Hand-over after the visit: robot arm for laser welding

The customer builds stainless cabinets and machine frames and welds them by hand with laser guns. They can't find welders. They want a floor-mounted six-axis robot arm that carries a laser welding head and feeds filler wire. With their integrators they would take 400 a year.

What they need:
- Reach of 1,490 mm, first axis to wrist centre. Payload of 10 kg, head included, centred up to 100 mm ahead of the tool face.
- At least 150°/s on the three main axes and 180°/s at the wrist. The base turns 300°, the forearm rolls 340°, the wrist bends through 200°.
- Repeatability of ±0.1 mm.
- On one side at least, the wrist's middle must work 125 mm from a cabinet wall.
- Under 200 kg with head and feeder, lifted from one hook.
- Floor plates are already drilled: four M16 on a 280 mm square.
- Tool face to suit their tooling: 55 mm spigot, 45 mm H7 recess, six M4 on a 63 mm circle.
- They buy the head (3 kg, four M5 on 20 x 52 mm) and the wire feeder (2.4 kg, four M5 on 88 x 68 mm). The arm carries both. The 6 mm wire liner must not bend tighter than 80 mm radius while wire runs.
- Their cabinet gives 220 V three-phase for 4,850 W of motors in all.
- Spatter, fume and grinding dust are everywhere.
- When power fails the arm must hold its pose, and next morning it must still know its position.

Cost aim: 9,000 dollars to make, without head, feeder and cabinet. Above that, they stay with hand guns.

**Design reasoning**

**What the reach costs in torque**

I split the reach first. J2 stands 160 mm ahead of J1, the lower arm is 620 mm, and the forearm runs 695 mm out with its axis 145 mm above J3. That gives 160 + 620 + √(695² + 145²) = 1,490 mm.

The worst case is the arm stretched level with 10 kg at 100 mm from the flange. I estimate 31 kg for the lower arm, 18 kg for the elbow with the feeder, 16 kg for the forearm and 4 kg for the bare wrist. About J2 that is 9.81 x (31 x 0.31 + 18 x 0.72 + 16 x 1.07 + 4 x 1.37 + 10 x 1.545) = 595 N m. About J3 it is 208 N m. At J5 the load asks 10 x 9.81 x 0.215 = 21 N m, and the wrist itself about 2 more.

For J1 to J3 I take cycloidal reducers with their own main bearings, each with its motor on the axis. J2 can't use the 412 N m size that suits J1, so it gets the 784 N m size. Its 2 kW motor gives 6.4 x 129 x 0.8 = 660 N m. J3 gets 2.39 x 126 x 0.8, or about 240 N m. J1 carries no weight in torque but swings about 83 kg m². Its peak of 1,029 N m gives 12 rad/s², so it reaches full speed in about a quarter of a second, before counting the motor's own rotor.

Because the reducers carry the tilting moment, the lower arm can stand on one side of the shoulder. A fork round the shoulder would need a second bearing and bores in line at both joints, and the cost aim rules that out.

**A wrist that goes near a wall**

A motor straight on the J5 pivot is the simplest drive. But the reducer's input already ends 91 mm from the middle, and a 95 mm motor behind it reaches 186 mm. The wall is at 125. So both wrist motors lie across the back of the forearm, and toothed belts run down the two cheeks of a fork. Over the round caps the wrist is 112 mm from its middle.

J5 has a size 20 strain-wave unit rated at 25 N m; size 17, at 16 N m, would fail. A ball bearing in the other cheek takes the far side, and its outer ring slides, so only the reducer locates the wrist along the axis. J6 could have its motor in the wrist, but then its power lead would flex over J5's whole travel, right beside the spatter. Instead two belts and a pair of mitre gears bring the drive in along the J5 axis to a size 17 unit. The price is that J6 turns a little when J5 moves, which the controller must correct.

For J4 a motor behind the reducer would block the axis, and the wrist's leads would have to wind round the forearm. I hang the motor beside the barrel, and a 36:24 belt turns a hollow size 25 unit. The leads pass through its middle. J4, J5 and J6 each have the same type of 200 W motor and motor plate, which serves the cost aim. At rated torque a motor pulls its belt with 0.64 / 0.0191 = 34 N. J4's peak of 98 N m makes that about 91 N, which must be compared with the maker's limit for a 9 mm belt.

**Iron behind, aluminium in front**

Base, turntable and lower arm are ductile iron, for stiffness at a low price. Elbow and forearm are A356. J2 has 65 N m to spare, and a kilogram in the forearm costs 9.81 x 1.07 = 10.5 N m, so six extra kilograms there would all but use it up. Iron is 2.6 times as heavy as aluminium.

All of these are sand castings. Steel dies would have to be paid off by 400 arms a year, and the forearm's fork, tunnel and motor room need cores anyway. As a rule the castings get 1.5° draft, 3 mm of stock on machined faces and 5 mm blends. Each main motor's pilot is bored in the set-up of its reducer's pilot, and both J5 bores are cut in one stroke. The lower arm's lugs end in one plane, so that it rests on them while it is milled.

The wrist housing is milled from 6061, because nearly every face of it is a seat. Round pieces are turned. Connector box, battery lid and connector bracket come from one 1.9 mm sheet. The bent duct for the forearm's leads is printed in nylon, the belt guard is moulded and the gaskets are die cut.

**Leads, wire and stops**

Seven cables cross J1 loose, in a trough round the pedestal. Their lower run lies at 23 mm and the upper at 226, so the bow has a radius of about 101 mm, over eight diameters of the 12 mm trunks. The trunks pass J2 and J3 in a sleeve and lie inside the lower arm between. Through J4 the leads twist ±190° over about 620 mm, or 306° a metre, which needs the best grade of torsion lead.

The feeder sits on top of the elbow. On the turntable its liner would also have to cross J2 and J3; on the forearm its mass would hang further out and roll with J4. Liner and head lead run outside in one sleeve.

J1 ends on a soft steel stop that bends in a runaway and is renewed. J2 and J3 meet polyurethane pads. J2's peak of 1,100 N m at 136 mm presses with 8.1 kN on about 836 mm², or 9.7 MPa.

**Putting it together**

The turntable is built with the J1 drive and lowered on to the base. Then come the J2 drive, lower arm, elbow, forearm and wrist. The pins that clock the main reducers are pressed into the bare castings, so no press force goes through a reducer. The connector box draws off with its inserts wired, and the battery comes out with its own lid. Changing the J4 belt is slow: the forearm's leads pass through its loop and must be unplugged and drawn back.

**Check against the brief**

- Reach: met, 1,490 mm.
- Payload: not shown yet. In static torque a load centred on the flange's axis asks 595 of 660 N m at J2, 208 of 240 at J3, about 23 of 25 at J5, and about 32 of 36 at J4, which also carries the forearm's own weight off its axis. J2 and J5 pass by under a tenth on my estimated masses, so the parts must be weighed, and any excess taken off forearm and wrist. Hung 0.11 m off that axis as well, 10 kg would ask 11 of 16 N m at J6 but 26 of 25 at J5, so there the load must be lighter. The head with its bracket, about 4 kg at 0.3 m from J5, asks only 12. J1's main bearing is the tight spot: I estimate 1,650 N m of an allowed 1,660 with J2's peak limited, still to be worked out from the weighed parts and tested. If it comes out higher, that peak must be cut further.
- Speed: to be tested under full load. I set 171°/s on the main axes and 206°/s on the slowest wrist axis. Every motor but J5's then runs above its rated speed, which is about 2,000 rpm for J1's and 3,000 for the others.
- Travel: met for each axis by itself, with 340° at the base, 380° of roll and 235° of bend. The controller must keep the head off the forearm.
- Repeatability: to be tested.
- Wall: met at wrist and forearm, 112 mm on the side away from the dress sleeve. Missed if the wall runs back past the elbow: there the J4 belt case reaches 170 mm, and at the shoulder the J2 motor 211 mm. Along such a wall the forearm must stand 5° off it, which brings the case to 170 x cos 5° - 605 x sin 5° = 117 mm; the room at the shoulder has to be worked out for each cabinet.
- Mass: met, 177 kg by estimate, on one M12 eye rated for 340 kg.
- Floor holes, tool face, head and feeder patterns: met as given.
- Liner: missed at the ends of travel. I estimate 67 mm radius at the ends of J4 and 55 to 65 mm with J5 and J6 both at theirs. Wire must not be fed in those poses, so the controller must lock the feeder wherever the radius falls below 80 mm, and the arm can't weld with wire there. Whether the customer needs those poses is still to be asked; if so, the sleeve's bows and clips must be laid out anew. The angles are still to be measured on the first arm, and must be set before release.
- Supply: met, 1,500 + 2,000 + 750 + 3 x 200 = 4,850 W at 220 V.
- Spatter, fume and dust: gaskets, lip seals and closed covers are there; tightness is to be tested.
- Power failure: every motor has a brake, and J2's must hold 595 / 129 = 4.6 N m, to be tested. A 3.6 V cell keeps the encoders' turn counts: met, since 0.3 mA over 16 hours takes about 5 mAh, and even a half-length AA lithium cell holds some 1,000.
- Volume: 400 a year suits sand casting and machining.
- Cost: open, not yet costed against the 9,000 dollars. Castings, reducers, motors and assembly must be priced before release. Sand castings, the one-sided lower arm, the three like wrist motors and the shared sheet serve it.

One hazard is left: the J2 and J3 pads take only 32 and 25 J. For J2 that is about the stretched arm at a third of its speed, for J3 at over half. After a faster hit they are renewed and the reducer is checked. That is too little for a runaway: before release both joints need steel stops behind the pads that bend, as J1's does, and hold the stretched arm at full speed: by the masses above, ½ x 62 x 2.98² = 275 J at J2 and ½ x 14.2 x 2.98² = 63 J at J3, before counting what the motors and the arm's weight add. They are not in the model that follows, must be tested, and may cost a few degrees of travel; J1's main bearing must be checked with them, since stopping J2 within 5° tilts it with at least 275 / 0.087 = 3,160 N m. That is nearly twice the 1,660 it is allowed, so unless its maker permits more for an emergency stop, J2 needs a longer stopping way, a speed limit near its ends that also holds in a runaway, or a larger J1 reducer.

design.py (build123d, millimetres) builds the pieces and their assembly, and ends with product, the parts list, where each made piece names the folder of its shop programs. Its other words: bodies: what moves as one, the first standing still; joins: how the copies of a body hold; joints: a tree, each at 0 in the pose drawn; flexible: thin and springy; couples: gears, screws, belts and cables; cables: drawn only; order: each copy with the way it comes from, and how far; show: about six seconds of the product at work; stands: false if it is held, hung or bolted down; mounted: what a wall, door or bench holds; yearly: how many are made in a year; spec: the ratings, loads, sizes and flows of such a product; drives: what moves each axis; tools: tool points with their payload; unit: two parts of one bought reducer or screw. Part 1 of 6:

FILE: design.py
"""Six-axis laser welding arm: 1,490 mm reach, 10 kg payload, hollow forked wrist."""
import math
from bisect import bisect
from collections import defaultdict, namedtuple
from functools import cache
from itertools import accumulate

from build123d import *


# ---- Axes and pose
A1, D1 = 160, 435  # J2 ahead of J1, and above the floor
L2 = 620  # J2 to J3
A3, D4 = 145, 695  # J4 above J3; J3 to the wrist centre, along J4
D6 = 115  # wrist centre to the flange
BASE_TURN, LEAN, DROOP, BEND = -8, 24, 14, 26  # base under the arm, lower arm back, forearm down, wrist down

# ---- Foundry, fits and screws
DRAFT = 1.5  # degrees
STOCK = 3  # on machined faces of castings
BLEND = 5  # in the inside corners of castings
LEAD = 0.5  # lead-in chamfer of seats and spigots
PLAY, CYCLOID_PLAY = 0.02, 0.05  # on the diameter of a pilot in its H7 seat, and of the large pilots of the main reducers
GRIP, SMALL_GRIP = 0.02, 0.01  # on the diameter of a bearing or dowel in its seat; more would pinch a 6901
FLOAT = 0.5  # behind the sliding outer ring of a bearing that only takes radial load
CLEAR = {3: 3.4, 4: 4.5, 5: 5.5, 6: 6.6, 8: 9, 10: 11, 16: 18}  # clearance holes
PITCH = {3: 0.5, 4: 0.7, 5: 0.8, 6: 1, 8: 1.25, 10: 1.5, 12: 1.75}
HEAD = {3: (5.5, 2.5), 4: (7, 3), 5: (8.5, 4), 6: (10, 5), 8: (13, 6), 10: (16, 8)}  # ISO 4762: head, key
BUTTON = {4: (7.6, 2.2, 2.5), 5: (9.5, 2.75, 3)}  # ISO 7380: head, height, key
DRILL_POINT, JIG_POINT = 140, 118
DOWEL_D, DOWEL_L = 6, 16  # a diamond pin clocks each main reducer and the forearm
DIAMOND_LAND = {4: 0.6, 6: 1}  # width of the lands of a diamond pin; a pilot or a round dowel centres what it clocks
CORD, GROOVE_W, GROOVE_DEEP = 2, 2.8, 1.5  # O-rings and their grooves
SEAL_LEAD = (2, 30)  # lead-in of a bore that an O-ring or a lip seal enters: length, degrees
SPIGOT_RINGS = {56: 52, 64: 60, 113: 108, 136: 130, 160: 155}  # spigot: bore of its O-ring, which is stretched by 1 to 2 % and so hugs its groove
GASKET_T, GASKET_GAP = 1.5, 1.25  # flat gaskets, free and pressed
MARK_D, MARK_DEEP = 3, 0.6  # zero marks: a pair of spots across each joint, in line when all joints are at 0

# ---- Bought drives. A reducer's z runs from its case's seat to its output; a motor's shaft points along z from its flange
Cycloid = namedtuple("Cycloid", "size ratio rated d pilot rear flange body out_d out_z case_pcd case_m out_pcd out_n out_m out_deep wall grams")
J1_GEAR = Cycloid(42, 105, 412, 159, 136, 15, 18, 40, 112, 50.5, 148, 6, 84, 9, 10, 20, 22, 6300)
J2_GEAR = Cycloid(80, 129, 784, 189, 160, 17, 20, 45, 134, 57, 174, 8, 106, 12, 10, 20, 22, 9300)
J3_GEAR = Cycloid(25, 126, 245, 133, 113, 14, 16, 38, 94, 48, 123, 5, 70, 9, 8, 16, 19, 3800)
CASE_SCREWS, GREASE_GAP = 16, 2
Wave = namedtuple("Wave", "size rated d flange pcd m body rear out_z end bore shaft out_d out_pcd out_n out_m in_d in_pcd grams")
J4_GEAR = Wave(25, 39, 115, 9, 102, 4, 90, 27.5, 21, 33.5, 29, 35, 76, 57, 12, 4, 42, 35.5, 2050)
J5_GEAR = Wave(20, 25, 95, 8, 84, 3, 74, 25.5, 19, 31.5, 21, 26, 62, 46, 8, 4, 34, 27.5, 1380)
J6_GEAR = Wave(17, 16, 84, 7, 74, 3, 64, 28.5, 20, 35.5, 19, 24, 54, 38, 12, 3, 32, 25.5, 1000)
WAVE_RATIO, WAVE_SCREWS, WAVE_INPUT_SCREWS = 50, 12, 6
Servo = namedtuple("Servo", "watts torque frame corner flange pilot pilot_h pcd m shaft shaft_l key end_m body length power_z signal_z grams")
J1_MOTOR = Servo(1500, 7.2, 110, 146, 12, 95, 5, 130, 8, 19, 40, 6, 6, 168, 208, 95, 188, 7400)
J2_MOTOR = Servo(2000, 6.4, 110, 146, 12, 95, 5, 130, 8, 19, 40, 6, 6, 160, 200, 124, 180, 7100)
J3_MOTOR = Servo(750, 2.39, 80, 106, 8, 70, 3, 90, 6, 19, 35, 6, 6, 76, 130, 90, 114, 3000)
WRIST_MOTOR = Servo(200, 0.64, 60, 80, 8, 50, 3, 70, 5, 14, 29, 5, 0, 75, 95, 85, 85, 1200)
J3_MOTOR_TAIL = 60  # square of its brake and encoder

# ---- Belt drives, HTD 5M x 9
BELT_PITCH, BELT_W, BELT_BACK, BELT_LINE = 5, 9, 1.15, 0.57
BELT_TOOTH = [(0.55, 1.9), (1.1, 1.45), (1.35, 0.7), (1.4, 0)]  # half a tooth: along the belt, below the land
GROOVE_R, GROOVE_SUNK = 1.6, 0.6  # a pulley's groove: radius, and its centre under the rim
PULLEY_FACE, PULLEY_FLANGE, PULLEY_HUB, PULLEY_HUB_D = 10.4, 1.3, 7.5, 27
TOOTH_W = 11  # of the pulleys that are made
J4_TEETH, J5_TEETH, J6_TEETH = (36, 24, 75), (30, 24, 140), (24, 107, 90)  # driven, motor, belt; pulleys, motor belt, wrist belt
PLATE_L, PLATE_W, PLATE_T, PLATE_SCREWS, SLOT = 98, 68, 6.35, (82, 42), 4  # motor plates; their slots and the idler's let the belts be tensioned
SLOT_WASHER = (4.3, 9, 0.8)  # ISO 7089, under each screw that clamps one of these slots
TENSION_SCREWS = 28  # two screws in the end of the J4 belt case draw its motor plate out

# ---- Harness
HARNESS_D, MAIN_LEAD_D, J3_LEAD_D, LEAD_D, THIN_LEAD_D, WIRE_D, LINER_D = 12, 11, 8, 7, 5, 3, 6
WAY_SIZE, WAY_SEAL_T, WAY_LEADS = (26, 18, 6), 12, (-4.5, 6.5)  # the ways to the J1 and J2 motors, and their seals' two holes
# The seven cables that cross J1 lie loose, side by side, on this radius: each with its diameter, and its place in the holders (outward, up)
LANE_R = 122
BAND = {"J1 power": (MAIN_LEAD_D, -18, 0), "J2 power": (MAIN_LEAD_D, -6.5, 0), "signal trunk": (HARNESS_D, 5.5, 0), "power trunk": (HARNESS_D, 18, 0),
        "earth": (WIRE_D, -20, 9.5), "J1 encoder": (LEAD_D, -12, 9.5), "J2 encoder": (LEAD_D, -0.5, 9.5)}
HOLDER, HOLDER_AXIS, HOLDER_SCREWS, HOLDER_AT, HOLDER_SKEW = (64, 24, 24), 9, 55, (-48, 36), 8  # a holder grips them at each end: angles on base and turntable
SLEEVE_OD, DRESS_D, TRUNK_PITCH, TRUNK_GLAND = 25, 12, 12.4, 32  # braided sleeves round both trunks, and round liner and head lead; the trunks' split glands
# The forearm's leads are loose ETFE cores in a braid, which bear the twist of J4: each with its diameter, and its place (y, z) in the J4 tube
J4_BUNDLE = {"J5 power": (5, 2.4, 2.6), "J6 power": (5, 2.4, -2.6), "J5 encoder": (4, -2.1, 3.5), "J6 encoder": (4, -2.1, -3.5), "earth": (WIRE_D, -3.3, 0)}
J4_BUNDLE_SIZE, J4_BUNDLE_BEND = (10, 11.2), 18
BOND_Y, BOND_BEND = 240, 40  # the lower arm's earth wire crosses J3 in a bow under the sleeve, which stays slack over the whole range
Connector = namedtuple("Connector", "wide high receptacle plug pitch amps")  # keyed and latched, six poles
MAIN_PLUG, MOTOR_PLUG, ENCODER_PLUG = Connector(19, 13, 26, 13, 5.7, 30), Connector(14, 10, 23, 11, 4.2, 13), Connector(10, 7, 17, 8, 3, 5)

# ---- Base: the connector box looks along -y
FOOT_T, FOOT_HOLES, FOOT_R, FOOT_WAIST, FOOT_CUT_R = 20, 280, 52, 178, 330
FOOT_RELIEF, FOOT_DOWELS = (150, 3), (320, 196)
DRUM_R, DRUM_TOP_R, DRUM_H, DRUM_WALL, TROUGH_Z = 173, 169, 202, 8, 14
PEDESTAL_R, PEDESTAL_TOP_R, PEDESTAL_Z, PEDESTAL_WALL, PEDESTAL_DECK = 82, 68, 192, 10, 170
DUST_SEAL, SEAL_TRACK = (326, 336, 6.5), (316, 339, 2)  # felt on the drum's rim, pressed to 5 by a track in the skirt
SHELF_R, SHELF_SPAN, SHELF_AT, SHELF_T = (57, 156), 108, -104, 1.9  # carries the J1 loop's upper run where the bow never comes
SHELF_PCD, SHELF_SCREWS, SHELF_LIP = 124, (-40, 0, 40), (88, 14, 30)  # its lips, turned down: inner radius, length, degrees
DRAIN_Z, DRAIN_M, HOSE_D = 42, 16, 8  # J1's old grease is led to a plug in the drum's wall
NECK_W, NECK_ROOT_W, NECK_H, NECK_Y = 256, 220, 132, -192  # the boss that takes the connector box
WINDOW, TROUGH_DRAIN = (-86, 18, 42, 104), (0, 150, 8)
PAD_W, PAD_H = 82, 184  # the J1 stop's pad
STOP_W, STOP_T, STOP_Z, STOP_SCREWS = 22, 14, (140, 201), (148, 161)
STOP_Y, STOP_PLAY = -182, 0.1  # the stop bears on the walls of its seat
STOP_FLARE = (168, 28)  # above this height the seat opens: a runaway bends the soft stop aside at about 27 kN, 400 J in 15 mm, and it is renewed
BOX_W, BOX_Z, BOX_Y, BOX_SLANT, BOX_T, BOX_R, BOX_EAR = 210, (20, 128), -246, 13, 1.9, 2, 17
BOX_SCREWS = (229, 70)
SOCKETS = [(-62, 93, 83, 65), (2, 80, 70, 52)]  # x, length, screw centres, cut-out: bulkhead housings 10B and 6B
SOCKET_W, SOCKET_SCREWS_W, SOCKET_CUT_W = 43, 32, 35
PORT_X, PORTS = 68, [(30, 16, 23), (-3, 12, 16), (-32, 12, 16)]  # height on the panel, thread, head
LID_Y, LID_SIZE, LID_WINDOW, LID_SCREWS = -221.5, (44, 102), (36, 76), 92  # battery lid in the box's left side
BOARD, BOARD_SCREWS, BOARD_PLUG, STANDOFF = (34, 74, 1.6), (27, 67), (9, 20), (4.2, 6)  # it comes out with the lid
CELL_X, CELL_FIXING = -7.5, (6, 23.25, 2.6)  # the cell holder, and its fixing holes: x, y, diameter
BOX_EARTH_AT = (-24, 30)  # in the floor of the box: x, and from its gasket
EARTH_AT, TABLE_EARTH_AT, ARM_EARTH_AT, ELBOW_EARTH_AT, FOREARM_EARTH_AT = (-36, 30), (87, 2), (0, -17), [(-134, z) for z in (137, 154, 171)], (-284, 90)

# ---- Turntable: the arm looks along -x
SKIRT_R, SKIRT_Z, SKIRT_H, DECK_R, DECK_Z = 172, 205, 240, 136, 264
SCOOP_Y, SCOOP_Z = 80, 248  # flat under the lower arm's heel
# z, x front, x rear, y on the motor side, y on the arm side, fullness on the arm side and on the motor side
HORN = [(250, -136, 137, -137, 78, 3, 2), (275, -142, 128, -127, 77, 3, 2.1), (305, -170, 113, -113, 74, 3, 2.3), (335, -214, 93, -101, 70, 3, 2.5),
        (368, -243, 50, -92, 64, 3, 2.8), (400, -259, 8, -88, 61, 3, 3), (435, -264, -20, -86, 60, 3, 3), (470, -258, -37, -82, 58, 3, 3),
        (500, -242, -57, -72, 54, 3, 3), (522, -215, -92, -52, 40, 2.6, 2.6)]
SHOULDER_R, SHOULDER_RIM_R, SHOULDER_END_R, SHOULDER_Y = 113, 95, 104, (-92, 78)
J2_WELL_R, J2_SEAT_Y = 78, 30
J1_WELL, J1_SEAT_Z, J1_BOSS_R = [(-40, -43, 20), (42, -23, 40), (42, 23, 40), (-40, 43, 20)], 238, 86
WELL_RIM, WELL_SIDE = (125, 520, 192), [(45, 340, 32), (90, 348, 10), (90, 480, 10), (-46, 480, 6), (-46, 384, 6)]  # they blunt the well's edge
TOOLING_HOLES = [(-85, 115), (85, 115)]
REAR_LUG, FRONT_LUG = (224, 80, 267), (-210, 34, 250)  # tip, width, top
GLAND_AT, EYE_AT = (195, 236), (150, 18)
SKIRT_PAD, SKIRT_CLIP = (-40, 4, 208, 245, 5), (-24, 219, 20)  # on the arm's side; the screw of the trunks' clip on it: x, z, rise of the trunks
DOG_X, DOG_D, DOG_L, DOG_OUT, DOG_GRIP = -189, 20, 45, 18, 0.03  # a hardened pin that meets the J1 stop
MARK_BOSSES, MARK_Z = (-16, 44), 223
LIFT_D, LIFT_Z = 38, 554  # the lifting eye and its boss
EYES = {8: (20, 6, 36, 13), 12: (30, 10, 54, 20.5)}  # DIN 580: collar, its height, ring, shank
J1_WAY, J2_WAY, FILL_NOTCH = (91, -23, 267), (-143, -33, 332), 22  # the undersides of the lead seals; room for the key at J1's grease inlet
J2_RANGE, J3_RANGE, OVERRUN = (-181, 64), (-38, 187), 0.5  # degrees; the buffers are met so far beyond each end
J2_STOP, J2_RELIEF_Y = (136, 26, 80, SHOULDER_Y[1]), 55  # the buffers' radius; width, height and y of the tips of their bosses; room for the arm's lug
J2_EAR = (48, 56)  # the front boss ends in an ear: its length, and y of its inner face
J2_BUFFER_L, J3_BUFFER_L, BUFFER_W, BUFFER_H, BUFFER_PLATE, BUFFER_Y = 44, 34, 21, 24, 3, 69.5  # polyurethane pads
BUFFER_HOLES = [(10, 0), (-10, 0)]

# ---- Lower arm: z from J2 to J3, x to the rear. Outlines are circles (x, z, r), hollow where r < 0
ARM_BACK, ARM_FRONT = (-818, 190, 1000), (-870, 255, -900)
ARM = [(0, 0, 92), (132, 75, 50), ARM_BACK, (0, L2, 88), (-61, 483, -60), ARM_FRONT, (-110, 212, -140)]
ARM_Y, ARM_MID, ARM_OUT, ARM_BEVEL, ARM_ROUND, ARM_WALL, ARM_FLOOR = 82, 106, 145, 11, 22, 6.5, 104
ARM_ROOM = [(108, 175, 75), ARM_BACK, (60, 520, 64), ARM_FRONT]
ARM_POCKETS = [(0, 0, 72), (128, 78, 28), (104, 170, 40)], [(0, L2, 66), (58, 516, 36)]
ARM_TOOLING = [(71, 46), (29, L2 - 50)]
ARM_CLIPS, CLIP_Y, CLIP_BOSS = [(104, 168, 0), (52, 528, -20)], 96, 16  # a pair of clips in each pocket: x, z, lean; their seats
CLIP_D, CLIP_W, CLIP_WIDE, CLIP_T, CLIP_LINER, CLIP_BEND, CLIP_ARC = 12, 15, 17.4, 1, 1.8, 1.5, 288  # P-clip: its loop
CLIP_HOLE, CLIP_OUT, CLIP_END, CLIP_RUN, TRUNK_APART = 6.4, 9, 7.5, 6.25, 20  # its legs: the hole beyond the cable, the end beyond the hole
CLIP_HX = CLIP_D / 2 + CLIP_OUT
LUG_TIP = 59  # the tips of lugs and pad lie in one plane, on which the arm rests to be milled
J2_LUG = (73, J2_STOP[0], 59, 48, LUG_TIP)  # angle from +x, radius, width, height, y of its tip
J3_LUGS, J3_LUG = (277, 325), (99, 28, 36, LUG_TIP)  # angles; radius, width, height, y of their tips
J3_MARK, CUP_MARK, LUG_ROOT = (sum(J3_LUGS) / 2, 84.5, 13, 11, LUG_TIP), (76, 13, 12, 55), ARM_MID - 6  # the pads of J3's zero marks, on arm and elbow
LUG_TOE = (120, 14, 20, 76)  # the rib at the foot of each J3 lug: radius, width, length, y of its top
ARM_PANEL, ARM_PANEL_RIM, ARM_PANEL_DEEP = (168, 472), 16, 1.5  # sunk panel in the inner face: its arc about J2, and its top
ARM_DRESS = [(96, 462), (114, 450)]  # two screws blank the threads for a hose bracket in the outer face

# ---- Elbow: origin on J3, the forearm looks along -x
CUP_R, CUP_RIM_R, CUP_Y, CUP_WELL_R, J3_SEAT_Y = 77, 68, (-38, 80), 60, 39
ELBOW_NECK, ELBOW_NECK_Y, ELBOW_ROUND = [(0, 0, 70), (-54, 70, -17), (-98, 122, 26), (-171, 107, 35), (38, 188, 258)], 42, 18
ELBOW_ROOM = [(-80, 34, 10), (-88, 74, 10), (-170, 72, 9), (-104, 4, 10)]
ELBOW_PAD, ELBOW_PAD_Y = [(-90, 29, 5), (-92, 92, 5), (-164, 92, 5), (-137, 28, 5)], -54
CUP_FOOT, CUP_FOOT_HOLES = (22, 76, 48, 12, 42), [(-16, 0), (16, 0)]  # the tapped pad on the cup's back: angle, radius, width, height, y of its end
BARREL_R, BARREL_X, J4_SEAT_X, J4_WALL_X = 66, (-208, -48), -110, -94
BELT_CASE = [(0, 0, BARREL_R - 0.5), (-80, 74, -30), (-154, 10.5, 16), (-154, -46.5, 16)]  # (y, z, r) about J4
BELT_CASE_X, BELT_CASE_RIM, J4_MOTOR_X, J4_MOTOR_Z, J4_BELT_X = -90, 9, -80, -18, -60
J4_LEADS, J4_WINDOW = (-71, 26, 18), (66, 61, 7)  # hole for the J4 motor's leads and their plugs; its machined window, which the motor plate covers all round
CUP_WAY, CUP_SEAL_X, CUP_LEADS = (-24, -2, 6, 30), (-71, -64), [(-10, 12), (-17, 23)]  # from the neck to the J3 motor: y and z; its seal
GUARD_R, GUARD_WALL, GUARD_X, GUARD_HOLE = (34.5, 26), 2.2, (-81.5, -68, -52.5, -50), 38  # over the J4 belt: foot of its collar, of its skirt, and its top
GUARD_POSTS, GUARD_POST_R, GUARD_POST_D, GUARD_RIB = (45, 105, 315), 50.5, 9, (1.6, 7)
GUARD_COLLAR_END, MOULD_DRAFT = -12, 0.6
TIE_Y, TIE_W, TIE_T = 24, 3.6, 1  # holds the forearm's leads to the guard
REAR_COVER_T, REAR_ROUND, REAR_HOLE, REAR_RING = 15, 3, 38, 56
JUNCTION, JUNCTION_Y, JUNCTION_H, JUNCTION_ROUND, JUNCTION_WALL = (-176, -68, 108, 200, 24), 74, 64, 7, 6
JUNCTION_WAY = (-93, -74, 124, 178)
RACK, RACK_AT, RACK_SCREWS = (74, 16, 35), (-123, 154), 34  # the connector bracket under the junction cover: width, foot, height; x and z of its bend
RACK_PITCH, RACK_ROWS = 17, (13, 28)  # its four motor connectors, and the encoders' above them
J3_STOP = (J3_LUG[0], 22, 38, 80)  # the buffers' radius; width, height and y of the tips of their bosses
FEEDER_X, FEEDER_Z, FEEDER_SCREWS = -116, 71, (88, 68)
FEEDER_BOSS = (37, 16, 47)  # on both sides of its pad: from the middle, width, y of their ends
J4_BEARING, J5_BEARING, SMALL_BEARING = (95, 120, 13), (35, 47, 7), (12, 24, 6)  # 6819, 6807, 6901
BARREL_BORE = 117  # machined, so that the J4 reducer slides down it
SLEEVE_X, SLEEVE_D, SLEEVE_BORE, SLEEVE_FLOOR, SLEEVE_PCD, SLEEVE_SCREWS = -213, 92, 68, 9, 80, 6
J4_TUBE = (27, 23, -55.5)  # keeps the leads off the wave generator and the pulley: diameter, bore, end

# ---- Forearm: origin on J4 above J3
NOSE_R = 73
CHEEK_LOW, CHEEK_TOP, CHEEK_NOTCH = (-362, -435, -470), (-387, -452, 600), (-700, 113, -40)
CHEEK = [(-D4, 0, NOSE_R), CHEEK_LOW, (-262, 47, 20), (-264, 113, 22), CHEEK_TOP, CHEEK_NOTCH]
CHEEK_POCKET, CHEEK_RIM, CHEEK_FLOOR = [(-D4, 0, NOSE_R), CHEEK_LOW, (-536, 67, 61), CHEEK_TOP, CHEEK_NOTCH], 12, 51.5
CHEEK_Y, GAP_Y, COVER_H, COVER_ROUND, COVER_WALL = 70, 44, 34, 15, 4
FORK_RELIEF, FORK_PAD = (200, 47.5), (110, 44.5)  # round the wrist the cast cheeks stand back, and only a machined pad comes near it: diameter, y
COVER_SCREW_INSET, COVER_SCREW_SEAT, COVER_SCREWS_TOP, COVER_SCREWS_LOW = 7, 8.5, (-290, -450, -610), (-290, -470, -600)
ROOT_R, ROOT_X, ROOT_WALL_X, ROOT_HOLE = 65, -211, -228, 60
ROOT_TAB = (-232, -214, -8, 8, 4)  # the tab for the J4 gauge, with its screw; it is faced with the cheek
# x, z below, z above, half width, fullness
ROOT = [(-350, 42, 112, 52, 2.6), (-310, 8, 118, 62, 2.6), (-275, -27, 116, 66, 2.6), (-245, -54, 98, 66, 2.3), (-221, -62, 66, 63, 2)]
TUNNEL_R, BRIDGE_X, ROOT_SEAT_D, ROOT_SEAT_STOCK = 48, -508, 94, 2
BRIDGE_ROOM, BRIDGE_ROOM_Y = [(-275, 66, 12), (-275, 119, 12), (-387, -452, 593), (-460, 127, 10), (-460, 64, 10)], 58
CHIMNEY, CHIMNEY_Z, BUNDLE_CLIP_AT = (-308, -266, -20, 20, 8), (47, 54), (-287, 73)  # the leads' way up from the tunnel; the screw of their clip under the left cover
DUCT_X, DUCT_BEND, DUCT_TOP, DUCT_SOCKET = -284, 38, 58, (27.3, 8)  # the duct that takes them there, loose, from the J4 tube
DRESS_PAD, DRESS_Y, DRESS_PITCH = (99, CHEEK_TOP[2], 76, 12, 56), 42, 25  # for the dress sleeve's clip and a hose carrier: angle, radius, length, height, y of its end
WRIST_MOTOR_Z, J6_MOTOR_X, MOTOR_WINDOW = 90, -335, (68, 64)
OUTER_BELT_Y, INNER_BELT_Y = 92, 78
IDLER_FOOT_D, IDLER_FOOT_T, IDLER_PCD = 62, 6, 48
IDLER_SPACER, LIP_ROOM = (12.2, 15, 9), 0.3  # between the idler's inner rings; the pulley's lip is so much shorter, and nothing is clamped through the balls
CAP_R, CAP_H, CAP_HOLE, CAP_BOSS = 59, 5, 100, (61, 2)
CAP_LEDGE, CAP_STOCK = 106, 2  # the wall that the cap's barbs grip is faced on both sides: diameter of the inner face, stock
PRY_NOTCH = (60, 12, 1.5)  # under the cap's rim: radius, diameter, depth

# ---- Wrist: origin at the wrist centre, the flange looks along -x
WRIST_R, WRIST_Y, WRIST_NOSE, WRIST_WALL, WRIST_BORE, WRIST_PASS = 50, 42, 77.5, 8, 56, 20
WRIST_CORNER_R, WRIST_CORNER_L, J5_PILOT = 48, 22, 1.5
J6_TUBE, TUBE_BEARING, TUBE_JOURNAL = (17.462, 12), (15, 24, 5), 18  # the hollow wrist's tube through the gear room: 11/16 in, bore; its 6802; length of its journal
WRIST_SEAL, WRIST_SEAL_DEEP, WRIST_PLUG_Y = (15, 30, 7), 10, 26  # that room is sealed, half filled with grade 00 gear grease, and vented by a relief plug
PINION_SEAL, PINION_SEAL_Y = (12, 20, 5), 49  # lip seal between the pinion's bearings, and its shoulder
LIP_LEAD = (1.5, 0.5)  # the taper over which a lip slides on to its shaft: length, depth
CARRIER_SEAL_Y, J6_SEAL_Z = 39, -5  # its O-rings
INNER_RING, OUTER_RING = 28, 55  # O-rings that close that room at the output faces: inside J6's screws, and on both sides of J5's, which pass its floor
CARRIER_D, CARRIER_T, CARRIER_PCD, CARRIER_Y = 72, 6, 63, (36, 62)
BEVEL_M, BEVEL_TEETH, BEVEL_FACE, MESH_SHIM = 1.5, 30, 7, 0.5  # the shim sets the backlash
PINION_SHAFT_Y, SET_SCREW_Y, FLAT = (20, 84), 30, 0.8
FLANGE_D, FLANGE_SPIGOT, FLANGE_BORE, FLANGE_PCD, FLANGE_WALL = 72, 55, 45, 63, 8.5  # tool face: 55 spigot, 45 H7, six M4

# ---- Laser head: origin at the flange's middle, z up, the head ahead along -x
ADAPTER_T, ADAPTER_SCREWS, ADAPTER_DOWELS = 14, 14, 23.5
BRACKET_T, BRACKET_X, BRACKET_Z, BRACKET_SCREWS = 22, -135, (-88, -4), (20, 52, -114, -44)
HEAD_SOCKET, HEAD_CLIP = (BRACKET_X + 51, 26, -38), (-56, -62, 10)  # the screw of the dress sleeve's clip on the bracket's back: x, z, rise of the sleeve
BEAM_X, CONE_Z = -237, (-131, -157)
NOZZLE_D, NOZZLE_M, NOZZLE_Z, TIP_D, TIP_M, TIP_Z = 22, 18, (-215, -268), 15, 10, -290
NOZZLE_FLATS, TIP_FLATS = (19, -12), (13, -1.5)  # for spanners: across, and where they end
COLLAR_Z, COLLAR_H, COLLAR_R, COLLAR_LUG = -180, 18, 16.5, 8
GUIDE_PIVOT, GUIDE_ARM, GUIDE_SLANT = 25, (49, 9.5), 24  # from the beam; length and thickness; degrees, 34 to meet the focus
GUIDE_D, GUIDE_BORE, GUIDE_L, GUIDE_SLEEVE = 5, 2, (104, 22), (9, 12, 44)
FITTING_M, FITTING_THREAD, FITTING_L, FITTING_GRIP = 6, 5, 19, 17  # the collet of a push-in fitting holds each end of the liner

UP, DOWN = (Align.CENTER, Align.CENTER, Align.MIN), (Align.CENTER, Align.CENTER, Align.MAX)
SLOPE = math.tan(math.radians(DRAFT))


def sin(degrees):
    return math.sin(math.radians(degrees))


def cos(degrees):
    return math.cos(math.radians(degrees))


def tan(degrees):
    return math.tan(math.radians(degrees))


def ring(pcd, count, start=0):
    """Points evenly spaced on a bolt circle."""
    return [(pcd / 2 * cos(start + 360 * k / count), pcd / 2 * sin(start + 360 * k / count)) for k in range(count)]


def grid(dx, dy, x=0, y=0):
    """The four corners of a rectangle about (x, y)."""
    return [(x + a * dx / 2, y + b * dy / 2) for a, b in ((1, 1), (-1, 1), (-1, -1), (1, -1))]


def facing(way, at):
    """A plane at a point that looks along an axis; its x is the piece's x, or y where it looks along x."""
    z = {"+X": (1, 0, 0), "-X": (-1, 0, 0), "+Y": (0, 1, 0), "-Y": (0, -1, 0), "+Z": (0, 0, 1), "-Z": (0, 0, -1)}[way]
    return Plane(at, x_dir=(0, 1, 0) if z[0] else (1, 0, 0), z_dir=z)


def tangents(circles, inset=0):
    """For an outline that runs anticlockwise round circles: each arc's start, middle and end, and its signed radius."""
    normals = []
    for (x, y, r), (u, v, s) in zip(circles, circles[1:] + circles[:1]):
        normals.append(math.atan2(v - y, u - x) + math.asin((r - s) / math.hypot(u - x, v - y)) - math.pi / 2)
    arcs = []
    for k, (x, y, r) in enumerate(circles):
        turn = (normals[k] - normals[k - 1]) % math.tau - math.tau * (r < 0)
        arcs.append([(x + (r - inset) * math.cos(a), y + (r - inset) * math.sin(a)) for a in (normals[k - 1], normals[k - 1] + turn / 2, normals[k])] + [r - inset])
    return arcs


def outline(circles, plane=Plane.XY, inset=0):
    """That outline as a wire of arcs and lines."""
    arcs, edges = tangents(circles, inset), []
    for arc, after in zip(arcs, arcs[1:] + arcs[:1]):
        points = [plane.from_local_coords(p) for p in (*arc[:3], after[0])]
        edges += [Edge.make_three_point_arc(*points[:3]), Edge.make_line(*points[2:])]
    return Wire(edges)


def rounded_box(x0, x1, y0, y1, r):
    """The circles of a rectangle with round corners."""
    return [(x1 - r, y0 + r, r), (x1 - r, y1 - r, r), (x0 + r, y1 - r, r), (x0 + r, y0 + r, r)]


def slab(circles, low, high, plane=Plane.XY, inset=0, draft=DRAFT, edge=0, bevel=0):
    """An outline drawn from low to high along the plane's normal, with draft, and a round or bevelled far edge."""
    far = outline(circles, plane.offset(high), inset + abs(high - low) * math.tan(math.radians(draft)))
    near = outline(circles, plane.offset(low), inset)
    solid = Solid.make_loft([near, far], ruled=True) if draft else Solid.extrude(Face(near), plane.z_dir * (high - low))
    rim = [e for e in solid.edges() if abs(plane.to_local_coords(e.center()).Z - high) < 1e-3]
    return solid.fillet(edge, rim) if edge else solid.chamfer(bevel, None, rim) if bevel else solid


def side_slab(circles, y0, y1, **shape):
    """A slab whose outline is given in x and z, drawn from y0 to y1."""
    return slab(circles, -y0, -y1, Plane.XZ, **shape)


def turned(points, plane=Plane.XY):
    """A solid of revolution about the plane's normal, from (radius, height) points."""
    profile = Face(Wire.make_polygon([plane.from_local_coords((r, 0, h)) for r, h in points]))
    return Solid.revolve(profile, 360, Axis(plane.origin, plane.z_dir))


def section(x, y0, y1, z0, z1, above, below):
    """A full oval across X at x, widest at z = 0, with draft from there."""
    y, half, edges = (y0 + y1) / 2, (y1 - y0) / 2, []
    for high, power in ((z1, above), (z0, below)):
        lean, turns = SLOPE * abs(high), [k * math.pi / 400 for k in range(401)]
        rise = [abs(math.sin(t)) ** (2 / power) if 0 < k < 400 else 0 for k, t in enumerate(turns)]
        fine = [Vector(x, y + (half - lean * r) * math.copysign(abs(math.cos(t)) ** (2 / power), math.cos(t)), high * r) for t, r in zip(turns, rise)]
        run = [0, *accumulate((b - a).length for a, b in zip(fine, fine[1:]))]
        spots = [(bisect(run, s := run[-1] * k / 12) - 1, s) for k in range(1, 12)]
        points = [fine[0], *(fine[i] + (fine[i + 1] - fine[i]) * ((s - run[i]) / (run[i + 1] - run[i])) for i, s in spots), fine[-1]]
        ways = [Vector(0, -lean, way * high).normalized() * (run[-1] / 12) for way in (1, -1)]
        edges.append(Edge.make_spline(points, ways, parameters=list(range(13)), scale=False))
    return Wire(edges)


def flowing(rows, plane, count=16):
    """A smooth solid along the plane's x through rows (x, y0, y1, z0, z1, fullness above, fullness below)."""
    steps = [math.hypot(b[0] - a[0], max(abs(v - u) for u, v in zip(a[1:5], b[1:5]))) for a, b in zip(rows, rows[1:])]
    rates = [[(v - u) / h for u, v in zip(a, b)] for a, b, h in zip(rows, rows[1:], steps)]
    slopes = [rates[0], *([2 * p * q / (p + q) if p * q > 0 else 0 for p, q in zip(a, b)] for a, b in zip(rates, rates[1:])), rates[-1]]
    wires = []
    for i in range(count):
        s, k = i * sum(steps) / (count - 1), 0
        while k < len(steps) - 1 and s > steps[k]:
            s, k = s - steps[k], k + 1
        t, h = s / steps[k], steps[k]
        row = [(1 + 2 * t) * (1 - t) ** 2 * a + t * (1 - t) ** 2 * h * p + t * t * (3 - 2 * t) * b + t * t * (t - 1) * h * q
               for a, b, p, q in zip(rows[k], rows[k + 1], slopes[k], slopes[k + 1])]
        wires.append(section(*row).transform_shape(plane.reverse_transform))
    return Solid.make_loft(wires)


def polar(angle, along, aside=0, x=0, z=0):
    """The point so far along a direction from (x, z), and so far to its left."""
    return x + along * cos(angle) - aside * sin(angle), z + along * sin(angle) + aside * cos(angle)


def spoke(angle, radius, width, height, corner, x=0, z=0, aside=0):
    """The circles of a lug that stands at an angle and radius from (x, z); its height lies along the radius."""
    return [(*polar(angle, u, v + aside, x, z), r) for u, v, r in rounded_box(radius - height / 2, radius + height / 2, -width / 2, width / 2, corner)]


def flank(point, angle, y, y0=0, slope=SLOPE):
    """The plane at y on a drafted flank that passes a point (x, z) at y0, and looks out at an angle."""
    x, z = polar(angle, -abs(y - y0) * slope, 0, *point)
    return Plane((x, y, z), x_dir=(-sin(angle), 0, cos(angle)), z_dir=(cos(angle), math.copysign(slope, y - y0), sin(angle)))


def upright(angle, radius, z):
    """The plane that looks out from an upright cylinder at an angle."""
    return Plane((*polar(angle, radius), z), x_dir=(0, 0, 1), z_dir=(*polar(angle, 1), 0))


def block(x0, x1, y0, y1, z0, z1):
    return Solid.make_box(x1 - x0, y1 - y0, z1 - z0, Plane((x0, y0, z0)))


def rod(d, low, high, plane=Plane.XY):
    return Solid.make_cylinder(d / 2, high - low, plane.offset(low))


def both_sides(circles, y, **shape):
    """A slab drawn from the parting at y = 0 to both sides."""
    return [side_slab(circles, 0, side * y, **shape) for side in (1, -1)]


def back(plane, height):
    """The plane at that height, looking the other way."""
    return Plane(plane.origin + plane.z_dir * height, x_dir=plane.x_dir, z_dir=-plane.z_dir)


def mirrored(points):
    return [(p[0], -p[1], *p[2:]) for p in points][::-1]


def flat_points(way, points):
    """Points given as (x, z), in the coordinates of a plane that looks along +y or -y."""
    return [(x, -z if way == "+Y" else z) for x, z in points]


# Machined features. Each starts on its plane, whose normal points to the tool, and also clears what stands "above" it.
class Seat(namedtuple("Seat", "name plane d depth above hole fit lead", defaults=(0, 0, False, (LEAD, 45)))):
    """A round seat, bore or faced ring; hole is what is open before it is cut. A fit has a lead-in: its length and angle."""

    def solids(self):
        r, lead = self.d / 2, self.lead[0] * tan(self.lead[1]) * self.fit
        mouth = [(r, -self.lead[0]), (r + lead, 0)] if lead else [(r, 0)] * bool(self.depth)
        top = [(r + lead, self.above)] * bool(self.above)
        return [turned([(self.hole / 2, -self.depth), (r, -self.depth), *mouth, *top, (self.hole / 2, self.above)], self.plane)]


class Facing(namedtuple("Facing", "name plane box above")):
    """An open flat face over a box (x0, x1, y0, y1) of its plane."""

    def solids(self):
        return [self.plane.location * block(*self.box, 0, self.above)]


class Pocket(namedtuple("Pocket", "name plane circles depth above", defaults=(0,))):
    """A flat-bottomed pocket inside an outline."""

    def solids(self):
        return [slab(self.circles, -self.depth, self.above, self.plane, draft=0)]


class Groove(namedtuple("Groove", "name plane bore")):
    """The groove of an O-ring in a face; the ring lies against its outer wall."""

    @property
    def walls(self):
        return self.bore / 2 + CORD - GROOVE_W, self.bore / 2 + CORD

    def solids(self):
        inner, outer = self.walls
        return [turned([(inner, -GROOVE_DEEP), (outer, -GROOVE_DEEP), (outer, 0), (inner, 0)], self.plane)]


class Holes(namedtuple("Holes", "name plane points d depth kind pitch above point", defaults=("drill", 0, 0, DRILL_POINT))):
    """Holes that are drilled, tapped, reamed or spot-faced ("flat") to a depth."""

    @property
    def lead(self):
        return self.pitch or PITCH[self.d]

    @property
    def drill(self):
        """Diameter and full depth of the drilled hole."""
        if self.kind == "tap":
            return round(self.d - self.lead + 0.01, 1), self.depth + math.ceil(4 * self.lead) / 2
        return (round(self.d - (0.2 if self.d < 13 else 0.5), 1), self.depth + 1) if self.kind == "ream" else (self.d, self.depth)

    def solids(self):
        (d, deep), r = self.drill, self.d / 2
        point = 0 if self.kind == "flat" or self.point == 180 else d / 2 / math.tan(math.radians(self.point / 2))
        step = [(d / 2, -self.depth), (r, -self.depth)] * (d < self.d)
        hole = turned([(0, -deep - point), (d / 2, -deep), *step, (r, self.above), (0, self.above)])
        return [self.plane.location * Pos(x, y) * hole for x, y in self.points]


def zero_mark(plane):
    return Holes("zero mark", plane, [(0, 0)], MARK_D, MARK_DEEP, above=1, point=JIG_POINT)


def machined(features):
    """Takes these features from the part that is being built."""
    for feature in features:
        add(feature.solids(), mode=Mode.SUBTRACT)


def blended(body, solids, radius=BLEND, above=-math.inf):
    """Adds solids to the part that is being built, and fillets where they meet it, above a height."""
    add(solids)
    fillet([edge for edge in body.edges(Select.NEW) if edge.center().Z > above], radius)


def case_ring(gear):
    return ring(gear.case_pcd, CASE_SCREWS, 180 / CASE_SCREWS)


def output_ring(gear):
    return ring(gear.out_pcd, gear.out_n, 0 if gear.out_n % 2 else 180 / gear.out_n)


def output_dowel(gear):
    return -gear.out_pcd / 2, 0


def motor_ring(motor):
    return ring(motor.pcd, 4, 45)


def motor_face(gear, seat):
    """Where a main motor's flange lies, looking away from its reducer."""
    return back(seat, -gear.rear - GREASE_GAP - gear.wall)


def case_features(joint, gear, motor, seat):
    """Seats and threads for a cycloidal reducer's case, and for its motor behind the wall."""
    face = motor_face(gear, seat)
    return [Seat(f"{joint} reducer pilot", seat, gear.pilot, gear.rear + GREASE_GAP, fit=True, lead=SEAL_LEAD),
            Holes(f"{joint} case threads", seat, case_ring(gear), gear.case_m, round(2.4 * gear.case_m), "tap"),
            Seat(f"{joint} motor pilot", face, motor.pilot, gear.wall + 1, fit=True),
            Holes(f"{joint} motor threads", face, motor_ring(motor), motor.m, gear.wall - 6.5 + (motor.m < 8), "tap")]


def output_features(joint, gear, seat, deep, wall):
    """Recess, screw holes, dowel and grease port for a cycloidal reducer's output."""
    face = back(seat, gear.out_z)
    return [Seat(f"{joint} output recess", face.offset(deep), gear.out_d, deep, fit=True),
            Holes(f"{joint} output screws", face, output_ring(gear), CLEAR[gear.out_m], wall + 4),
            Holes(f"{joint} dowel", face, [output_dowel(gear)], DOWEL_D - GRIP, DOWEL_L / 2, "ream"),
            Holes(f"{joint} grease drain", face, [(0, 0)], 10, wall + 6, "tap", 1)]


def buffer_stops(angles, sides, lug_width, length, stop, x=0, z=0):
    """For both ends of a range: the outline of a boss and the seat of its buffer, square to the lug that comes at that angle."""
    radius, width, height, _ = stop
    gap, stops = lug_width / 2 + BUFFER_H - LUG_ROOT * SLOPE, []
    for angle, side in zip(angles, sides):
        stops.append((spoke(angle, radius + length / 2 + 2 - height / 2, width, height, 3, x, z, side * (gap + width / 2)), flank(polar(angle, radius, side * gap, x, z), angle - 90 * side, BUFFER_Y)))
    return stops


def pitch_r(teeth):
    return teeth * BELT_PITCH / math.tau


def belt_centres(n1, n2, teeth):
    """The distance of two pulleys under a belt of so many teeth."""
    r1, r2, c = pitch_r(n1), pitch_r(n2), teeth * BELT_PITCH / 2
    for _ in range(20):
        a = math.asin((r1 - r2) / c)
        c = (teeth * BELT_PITCH - r1 * (math.pi + 2 * a) - r2 * (math.pi - 2 * a)) / 2 / math.cos(a)
    return c


def meeting(a, ra, b, rb):
    """The point ra from a and rb from b, to the left of the line from a to b."""
    d = math.dist(a, b)
    turn = math.atan2(b[1] - a[1], b[0] - a[0]) + math.acos((ra * ra + d * d - rb * rb) / (2 * ra * d))
    return a[0] + ra * math.cos(turn), a[1] + ra * math.sin(turn)


def on_arc(circle, x, inset):
    """The point at x on the upper side of a circle, inset from the outline."""
    return x, circle[1] + math.sqrt((circle[2] - inset) ** 2 - (x - circle[0]) ** 2)


# ---- Seats of the drives, each in the frame of the link that holds it
J1_SEAT = facing("-Z", (0, 0, J1_SEAT_Z))
J2_SEAT, J2_ARM_SEAT = facing("+Y", (-A1, J2_SEAT_Y, D1)), facing("+Y", (0, J2_SEAT_Y, 0))
J3_SEAT, J3_ARM_SEAT = facing("+Y", (0, J3_SEAT_Y, 0)), facing("+Y", (0, J3_SEAT_Y, L2))
J4_SEAT = facing("-X", (J4_SEAT_X, 0, A3))
J5_SEAT = facing("+Y", (-D4, -CHEEK_FLOOR - J5_GEAR.flange, 0))
J6_SEAT = facing("-X", (-WRIST_NOSE, 0, 0))
J4_MOTOR_Y = -math.sqrt(belt_centres(*J4_TEETH) ** 2 - J4_MOTOR_Z ** 2)
J5_MOTOR_X = -D4 + math.sqrt(belt_centres(*J5_TEETH) ** 2 - WRIST_MOTOR_Z ** 2)
IDLER_AT = meeting((-D4, 0), belt_centres(J6_TEETH[0], J6_TEETH[0], J6_TEETH[2]), (J6_MOTOR_X, WRIST_MOTOR_Z), belt_centres(J6_TEETH[0], *J6_TEETH[:2]))
J4_PLATE = facing("+X", (J4_MOTOR_X, J4_MOTOR_Y, A3 + J4_MOTOR_Z))
J5_PLATE = facing("-Y", (J5_MOTOR_X, -CHEEK_Y, WRIST_MOTOR_Z))
J6_PLATE = facing("+Y", (J6_MOTOR_X, CHEEK_Y, WRIST_MOTOR_Z))
IDLER_SEAT = facing("+Y", (IDLER_AT[0], CHEEK_FLOOR, IDLER_AT[1]))
UPRIGHT = Plane((0, 0, 0), x_dir=(0, 0, 1), z_dir=(0, 1, 0))  # rows that rise along z, parted at y = 0
LENGTHWISE = Plane((0, 0, 0), x_dir=(1, 0, 0), z_dir=(0, -1, 0))  # rows along x, parted at y = 0


# ================================================================ Base
FOOT = [c for k in (0, 90, 180, 270) for c in ((FOOT_HOLES / 2 * (cos(k) + sin(k)), FOOT_HOLES / 2 * (sin(k) - cos(k)), FOOT_R),
                                               ((FOOT_WAIST + FOOT_CUT_R) * cos(k), (FOOT_WAIST + FOOT_CUT_R) * sin(k), -FOOT_CUT_R))]
UNDERSIDE, NECK_FACE, STOP_FACE = facing("-Z", (0, 0, 0)), facing("-Y", (0, NECK_Y, 0)), facing("-Y", (0, STOP_Y, 0))
BOX_HOLES = grid(*BOX_SCREWS, 0, sum(BOX_Z) / 2)
DRUM_TOP, DRUM_LEAN = DRUM_H + STOCK, (DRUM_R - DRUM_TOP_R) / (DRUM_H + 2 * STOCK)
DRAIN_SEAT = Plane((DRUM_LEAN * (DRAIN_Z + STOCK) - DRUM_R, 0, DRAIN_Z), x_dir=(0, 1, 0), z_dir=(-1, 0, DRUM_LEAN))
J1_HEADS = facing("-Z", (0, 0, PEDESTAL_DECK))
BASE_HOLDER = Plane((*polar(HOLDER_AT[0], LANE_R), TROUGH_Z), x_dir=(*polar(HOLDER_AT[0], 1), 0), z_dir=(0, 0, 1))
HOLDER_HOLES, J1_MARK = [(HOLDER_SCREWS / 2, 0), (-HOLDER_SCREWS / 2, 0)], -85
SHELF_SEAT, SHELF_HOLES = Plane((0, 0, PEDESTAL_Z), x_dir=(*polar(SHELF_AT, 1), 0), z_dir=(0, 0, 1)), [polar(angle, SHELF_PCD / 2) for angle in SHELF_SCREWS]

BASE_FEATURES = [
    Facing("foot", UNDERSIDE, (-200, 200, -200, 200), STOCK),
    Facing("relief along x", UNDERSIDE.offset(-FOOT_RELIEF[1]), (-200, 200, -FOOT_RELIEF[0] / 2, FOOT_RELIEF[0] / 2), FOOT_RELIEF[1]),
    Facing("relief along y", UNDERSIDE.offset(-FOOT_RELIEF[1]), (-FOOT_RELIEF[0] / 2, FOOT_RELIEF[0] / 2, -200, 200), FOOT_RELIEF[1]),
    Holes("anchor holes", UNDERSIDE, grid(FOOT_HOLES, FOOT_HOLES), CLEAR[16], FOOT_T + 2),
    Holes("floor dowels", UNDERSIDE, grid(*FOOT_DOWELS), 12, FOOT_T + 2, "ream"),
    Holes("J1 screw seats", J1_HEADS, [*output_ring(J1_GEAR), (0, 0)], 19, 0, "flat", above=STOCK + 1),
    Seat("seal rim", facing("+Z", (0, 0, DRUM_H)), 2 * DRUM_TOP_R + 8, 0, STOCK, 2 * (DRUM_TOP_R - DRUM_WALL) - 8),
    Seat("pedestal", facing("+Z", (0, 0, PEDESTAL_Z)), 2 * PEDESTAL_TOP_R + 8, 0, STOCK),
    *output_features("J1", J1_GEAR, J1_SEAT, PEDESTAL_Z - J1_SEAT_Z + J1_GEAR.out_z, J1_SEAT_Z - J1_GEAR.out_z - PEDESTAL_DECK),
    Holes("shelf threads", SHELF_SEAT, SHELF_HOLES, 4, 9, "tap"),
    Holes("anchor seats", facing("+Z", (0, 0, FOOT_T)), grid(FOOT_HOLES, FOOT_HOLES), 31, 1.5, "flat"),
    Facing("box face", NECK_FACE, (-200, 200, -10, PAD_H + 10), STOCK + 4),
    Pocket("stop seat", STOP_FACE, rounded_box(-STOP_W / 2, STOP_W / 2, STOP_Z[0] - 5, PAD_H + 12, 5), 0, STOP_Y - NECK_Y),
    Pocket("stop flare", STOP_FACE, [(STOP_W / 2 - 5, STOP_FLARE[0], 5), (STOP_FLARE[1], PAD_H + 6, 5), (-STOP_FLARE[1], PAD_H + 6, 5), (5 - STOP_W / 2, STOP_FLARE[0], 5)], 0, STOP_Y - NECK_Y),
    Holes("stop threads", STOP_FACE, [(0, z) for z in STOP_SCREWS], 6, 12.5, "tap"),
    Holes("box and earth threads", NECK_FACE, [*BOX_HOLES, EARTH_AT], 4, 10, "tap")]
BASE_JIG = [Holes("drain thread", DRAIN_SEAT, [(0, 0)], DRAIN_M, DRUM_WALL + 3, "tap", 1.5),
            Holes("hose hole", DRAIN_SEAT.offset(PEDESTAL_R - DRUM_R), [(0, 0)], HOSE_D + 0.1, PEDESTAL_WALL + 6),
            Holes("holder threads", BASE_HOLDER, HOLDER_HOLES, 4, TROUGH_Z + 2, "tap"),
            Holes("trough drain", Plane.XY.offset(TROUGH_Z), [TROUGH_DRAIN[:2]], TROUGH_DRAIN[2], TROUGH_Z),
            zero_mark(upright(J1_MARK - BASE_TURN, DRUM_TOP_R, DRUM_H - 6))]


@cache
def base_outside():
    with BuildPart() as body:
        add(turned([(0, -STOCK), (DRUM_R, -STOCK), (DRUM_TOP_R, DRUM_TOP), (0, DRUM_TOP)]))
        front, root = (NECK_W / 2 - 5, NECK_Y + 0.5), (NECK_ROOT_W / 2 - 5, -85)
        blended(body, slab([(*front, 5), (*root, 5), (-root[0], root[1], 5), (-front[0], front[1], 5)], -STOCK, NECK_H, draft=1.1, edge=3), above=0)
        add(slab(rounded_box(-PAD_W / 2, PAD_W / 2, NECK_Y - 5.5, -140, 4), -STOCK, PAD_H, draft=1.1, edge=3))
        add(slab(FOOT, -STOCK, FOOT_T, edge=3))
        with BuildSketch(Plane.XZ):  # cove between drum and foot
            with BuildLine():
                toe, top = (DRUM_R + 3.5, FOOT_T), (DRUM_R - 1, FOOT_T + 6)
                Polyline(top, (top[0], 0), (toe[0] + 0.5, 0), toe)
                RadiusArc(toe, top, 7)
            make_face()
        revolve(axis=Axis.Z)
    return body.part


@cache
def base_rooms():
    """The trough in which the harness rolls round J1, with its window."""
    top, wall = PEDESTAL_Z + STOCK, DRUM_R - DRUM_WALL
    with BuildPart() as trough:
        add(turned([(0, top), (PEDESTAL_TOP_R, top), (PEDESTAL_R, TROUGH_Z), (wall, TROUGH_Z), (DRUM_TOP_R - DRUM_WALL, DRUM_TOP), (0, DRUM_TOP)]))
        fillet(trough.edges().group_by(Axis.Z)[0], 6)
        add(side_slab(rounded_box(*WINDOW, 10), -120, NECK_Y - 10, draft=0))
    inner = PEDESTAL_DECK - STOCK
    return trough.part, turned([(0, -STOCK), (PEDESTAL_R - PEDESTAL_WALL, -STOCK), (PEDESTAL_TOP_R - PEDESTAL_WALL + 2, inner - 4), (PEDESTAL_TOP_R - PEDESTAL_WALL - 2, inner), (0, inner)])


def make_base():
    with BuildPart() as base:
        add(base_outside())
        add(base_rooms(), mode=Mode.SUBTRACT)
        machined(BASE_FEATURES + BASE_JIG)
    return base.part


# ================================================================ Turntable
J1_MOTOR_FACE, J2_MOTOR_FACE = motor_face(J1_GEAR, J1_SEAT), motor_face(J2_GEAR, J2_SEAT)
J2_MEETS = [J2_LUG[0] - LEAN - end for end in (J2_RANGE[1] + OVERRUN, J2_RANGE[0] - OVERRUN)]
J2_BOSSES, J2_BUFFERS = zip(*buffer_stops(J2_MEETS, (-1, 1), J2_LUG[2], J2_BUFFER_L, J2_STOP, -A1, D1))
TABLE_HOLDER = Plane((*polar(HOLDER_AT[1], LANE_R), J1_SEAT_Z - STOCK), x_dir=(*polar(HOLDER_AT[1] + HOLDER_SKEW, 1), 0), z_dir=(0, 0, -1))
WAYS, WAY = [Plane(J1_WAY, x_dir=(0, -1, 0), z_dir=(0, 0, 1)), Plane(J2_WAY)], rounded_box(-WAY_SIZE[0] / 2, WAY_SIZE[0] / 2, -WAY_SIZE[1] / 2, WAY_SIZE[1] / 2, WAY_SIZE[2])
J2_MARK, LIFT_FACE = 150, facing("+Z", (-A1, 0, LIFT_Z - 2))
J1_FILL, J2_FILL = (0, 62.5), (0, 66)  # grease ports beside the motors
GLAND_FACE, DOG_FACE = facing("+Y", (0, REAR_LUG[1] / 2 - 1, 0)), facing("-Z", (0, 0, SKIRT_Z + 2))
SKIRT_PAD_FACE = facing("+Y", (0, SKIRT_R + 6, 0))
EYE_FACE, EARTH_FACE = facing("+Z", (*EYE_AT, REAR_LUG[2] - 2)), J1_SEAT.offset(1)
TURNTABLE_FEATURES = [
    Seat("seal track", facing("-Z", (0, 0, SKIRT_Z + SEAL_TRACK[2])), SEAL_TRACK[1], 0, STOCK, SEAL_TRACK[0]),
    Seat("J1 case seat", J1_SEAT, J1_GEAR.d + 6, 0, STOCK, J1_GEAR.pilot - 10),
    Pocket("J1 motor seat", J1_MOTOR_FACE, rounded_box(-56, 56, -56, 56, 12), 0, STOCK),
    *case_features("J1", J1_GEAR, J1_MOTOR, J1_SEAT),
    Holes("J1 plug seat", J1_MOTOR_FACE, [J1_FILL], 16, 0, "flat", above=STOCK + 1),
    Holes("J1 grease inlet", J1_MOTOR_FACE, [J1_FILL], 10, J1_GEAR.wall + 2, "tap", 1),
    Seat("J2 case seat", J2_SEAT, J2_GEAR.d + 1, 0, STOCK, J2_GEAR.pilot - 10),
    Seat("J2 motor seat", J2_MOTOR_FACE, 2 * J2_WELL_R - 6, 0, STOCK, J2_MOTOR.pilot - 10),
    *case_features("J2", J2_GEAR, J2_MOTOR, J2_SEAT),
    Holes("J2 grease inlet", J2_MOTOR_FACE, [J2_FILL], 10, J2_GEAR.wall + 2, "tap", 1),
    Holes("earth seat", EARTH_FACE, mirrored([TABLE_EARTH_AT]), 36, 0, "flat", above=STOCK),
    Holes("earth thread", EARTH_FACE, mirrored([TABLE_EARTH_AT]), 4, 8.5, "tap"),
    Holes("dog face", DOG_FACE, [(DOG_X, 0)], DOG_D + 8, 0, "flat", above=STOCK),
    Holes("dog seat", DOG_FACE, [(DOG_X, 0)], DOG_D - DOG_GRIP, DOG_L - DOG_OUT, "ream"),
    Holes("gland seats", GLAND_FACE, flat_points("+Y", [GLAND_AT]), TRUNK_GLAND + 12, 0, "flat", above=2),
    Holes("gland threads", GLAND_FACE, flat_points("+Y", [GLAND_AT]), TRUNK_GLAND, 13.5, "tap", 1.5, point=180),
    Holes("clip thread", SKIRT_PAD_FACE, flat_points("+Y", [SKIRT_CLIP[:2]]), 6, 9.5, "tap"),
    Holes("eye seat", EYE_FACE, [(0, 0)], 22, 0, "flat", above=8),
    Holes("eye thread", EYE_FACE, [(0, 0)], 8, 15.5, "tap"),
    Holes("lifting seat", LIFT_FACE, [(0, 0)], EYES[12][0] + 1, 0, "flat", above=STOCK),
    Holes("lifting thread", LIFT_FACE, [(0, 0)], 12, 23.5, "tap"),
    Holes("gauge threads", facing("-Y", (0, -SKIRT_R - 6, 0)), [(x, MARK_Z + dz) for x in MARK_BOSSES for dz in (-6, 6)], 4, 8, "tap")]
TOOLING_FACE = facing("+Z", (0, 0, SCOOP_Z - 1))
TURNTABLE_TOOLING = Holes("tooling holes", TOOLING_FACE, TOOLING_HOLES, 8, 15, "tap", above=1)
TURNTABLE_JIG = [*(Holes("buffer threads", seat, BUFFER_HOLES, 4, 10.5, "tap") for seat in J2_BUFFERS),
                 Holes("holder threads", TABLE_HOLDER, HOLDER_HOLES, 4, 7, "tap"), zero_mark(upright(J1_MARK, SKIRT_R, SKIRT_Z + 6)),
                 zero_mark(flank(polar(J2_MARK, SHOULDER_END_R, 0, -A1, D1), J2_MARK, SHOULDER_Y[1] - 5, SHOULDER_Y[1], -0.25))]


@cache
def turntable_outside():
    with BuildPart() as skirt:
        add(turned([(0, SKIRT_Z), (SKIRT_R, SKIRT_Z), (SKIRT_R, SKIRT_H), (DECK_R, DECK_Z), (0, DECK_Z)]))
        fillet(skirt.edges().filter_by(GeomType.CIRCLE).sort_by(Axis.Z)[1], BLEND)
        with BuildSketch(Plane.YZ):
            Polygon((SCOOP_Y, SCOOP_Z), (SCOOP_Y + 100, SCOOP_Z - 100 * SLOPE), (SCOOP_Y + 100, DECK_Z + 5), (SCOOP_Y, DECK_Z + 5), align=None)
        extrude(amount=SKIRT_R, both=True, mode=Mode.SUBTRACT)
    with BuildPart() as body:
        with BuildSketch(Plane.XY.offset(D1)):
            with BuildLine():
                rim, end = (-A1 + SHOULDER_RIM_R, SHOULDER_Y[0]), (-A1 + SHOULDER_END_R, SHOULDER_Y[1])
                ThreePointArc(rim, (-A1 + SHOULDER_R, 0), end)
                Polyline(end, (-A1, end[1]), (-A1, rim[1]), rim)
            make_face()
        revolve(axis=Axis((-A1, 0, D1), (0, 1, 0)))
        blended(body, flowing(HORN, UPRIGHT))
        blended(body, turned([(0, D1 + 95), (LIFT_D / 2, D1 + 95), (LIFT_D / 2, LIFT_Z - 2), (LIFT_D / 2 - 2, LIFT_Z), (0, LIFT_Z)], facing("+Z", (-A1, 0, 0))), 4)
        add(skirt.part)
        add(both_sides(rounded_box(100, REAR_LUG[0], SKIRT_Z - 6, REAR_LUG[2], 4), REAR_LUG[1] / 2, edge=2))
        add(both_sides(rounded_box(FRONT_LUG[0], -100, SKIRT_Z - 6, FRONT_LUG[2], 4), FRONT_LUG[1] / 2, edge=2))
        split(bisect_by=Plane.XY.offset(SKIRT_Z))
        for x in MARK_BOSSES:
            add(side_slab(rounded_box(x - 11, x + 11, MARK_Z - 15, MARK_Z + 15, 5), -150, -SKIRT_R - 6, edge=2))
        add(side_slab(rounded_box(*SKIRT_PAD), 150, SKIRT_PAD_FACE.origin.Y, edge=2))
        add(side_slab(spoke(J2_MEETS[0], J2_LUG[1], J2_LUG[2] + 2 * BUFFER_H + 8, J2_LUG[3] + 6, 4, -A1, D1), J2_STOP[3], J2_RELIEF_Y), mode=Mode.SUBTRACT)
        rear, front = J2_BOSSES
        root = [front[0], *((*polar(J2_MEETS[1], -J2_EAR[0], 0, x, z), r) for x, z, r in front[1:3]), front[3]]
        add([side_slab(rear, 0, J2_STOP[3]), side_slab(root, 0, J2_EAR[1]), side_slab(front, J2_EAR[1], J2_STOP[3], inset=J2_EAR[1] * SLOPE)])
    return body.part
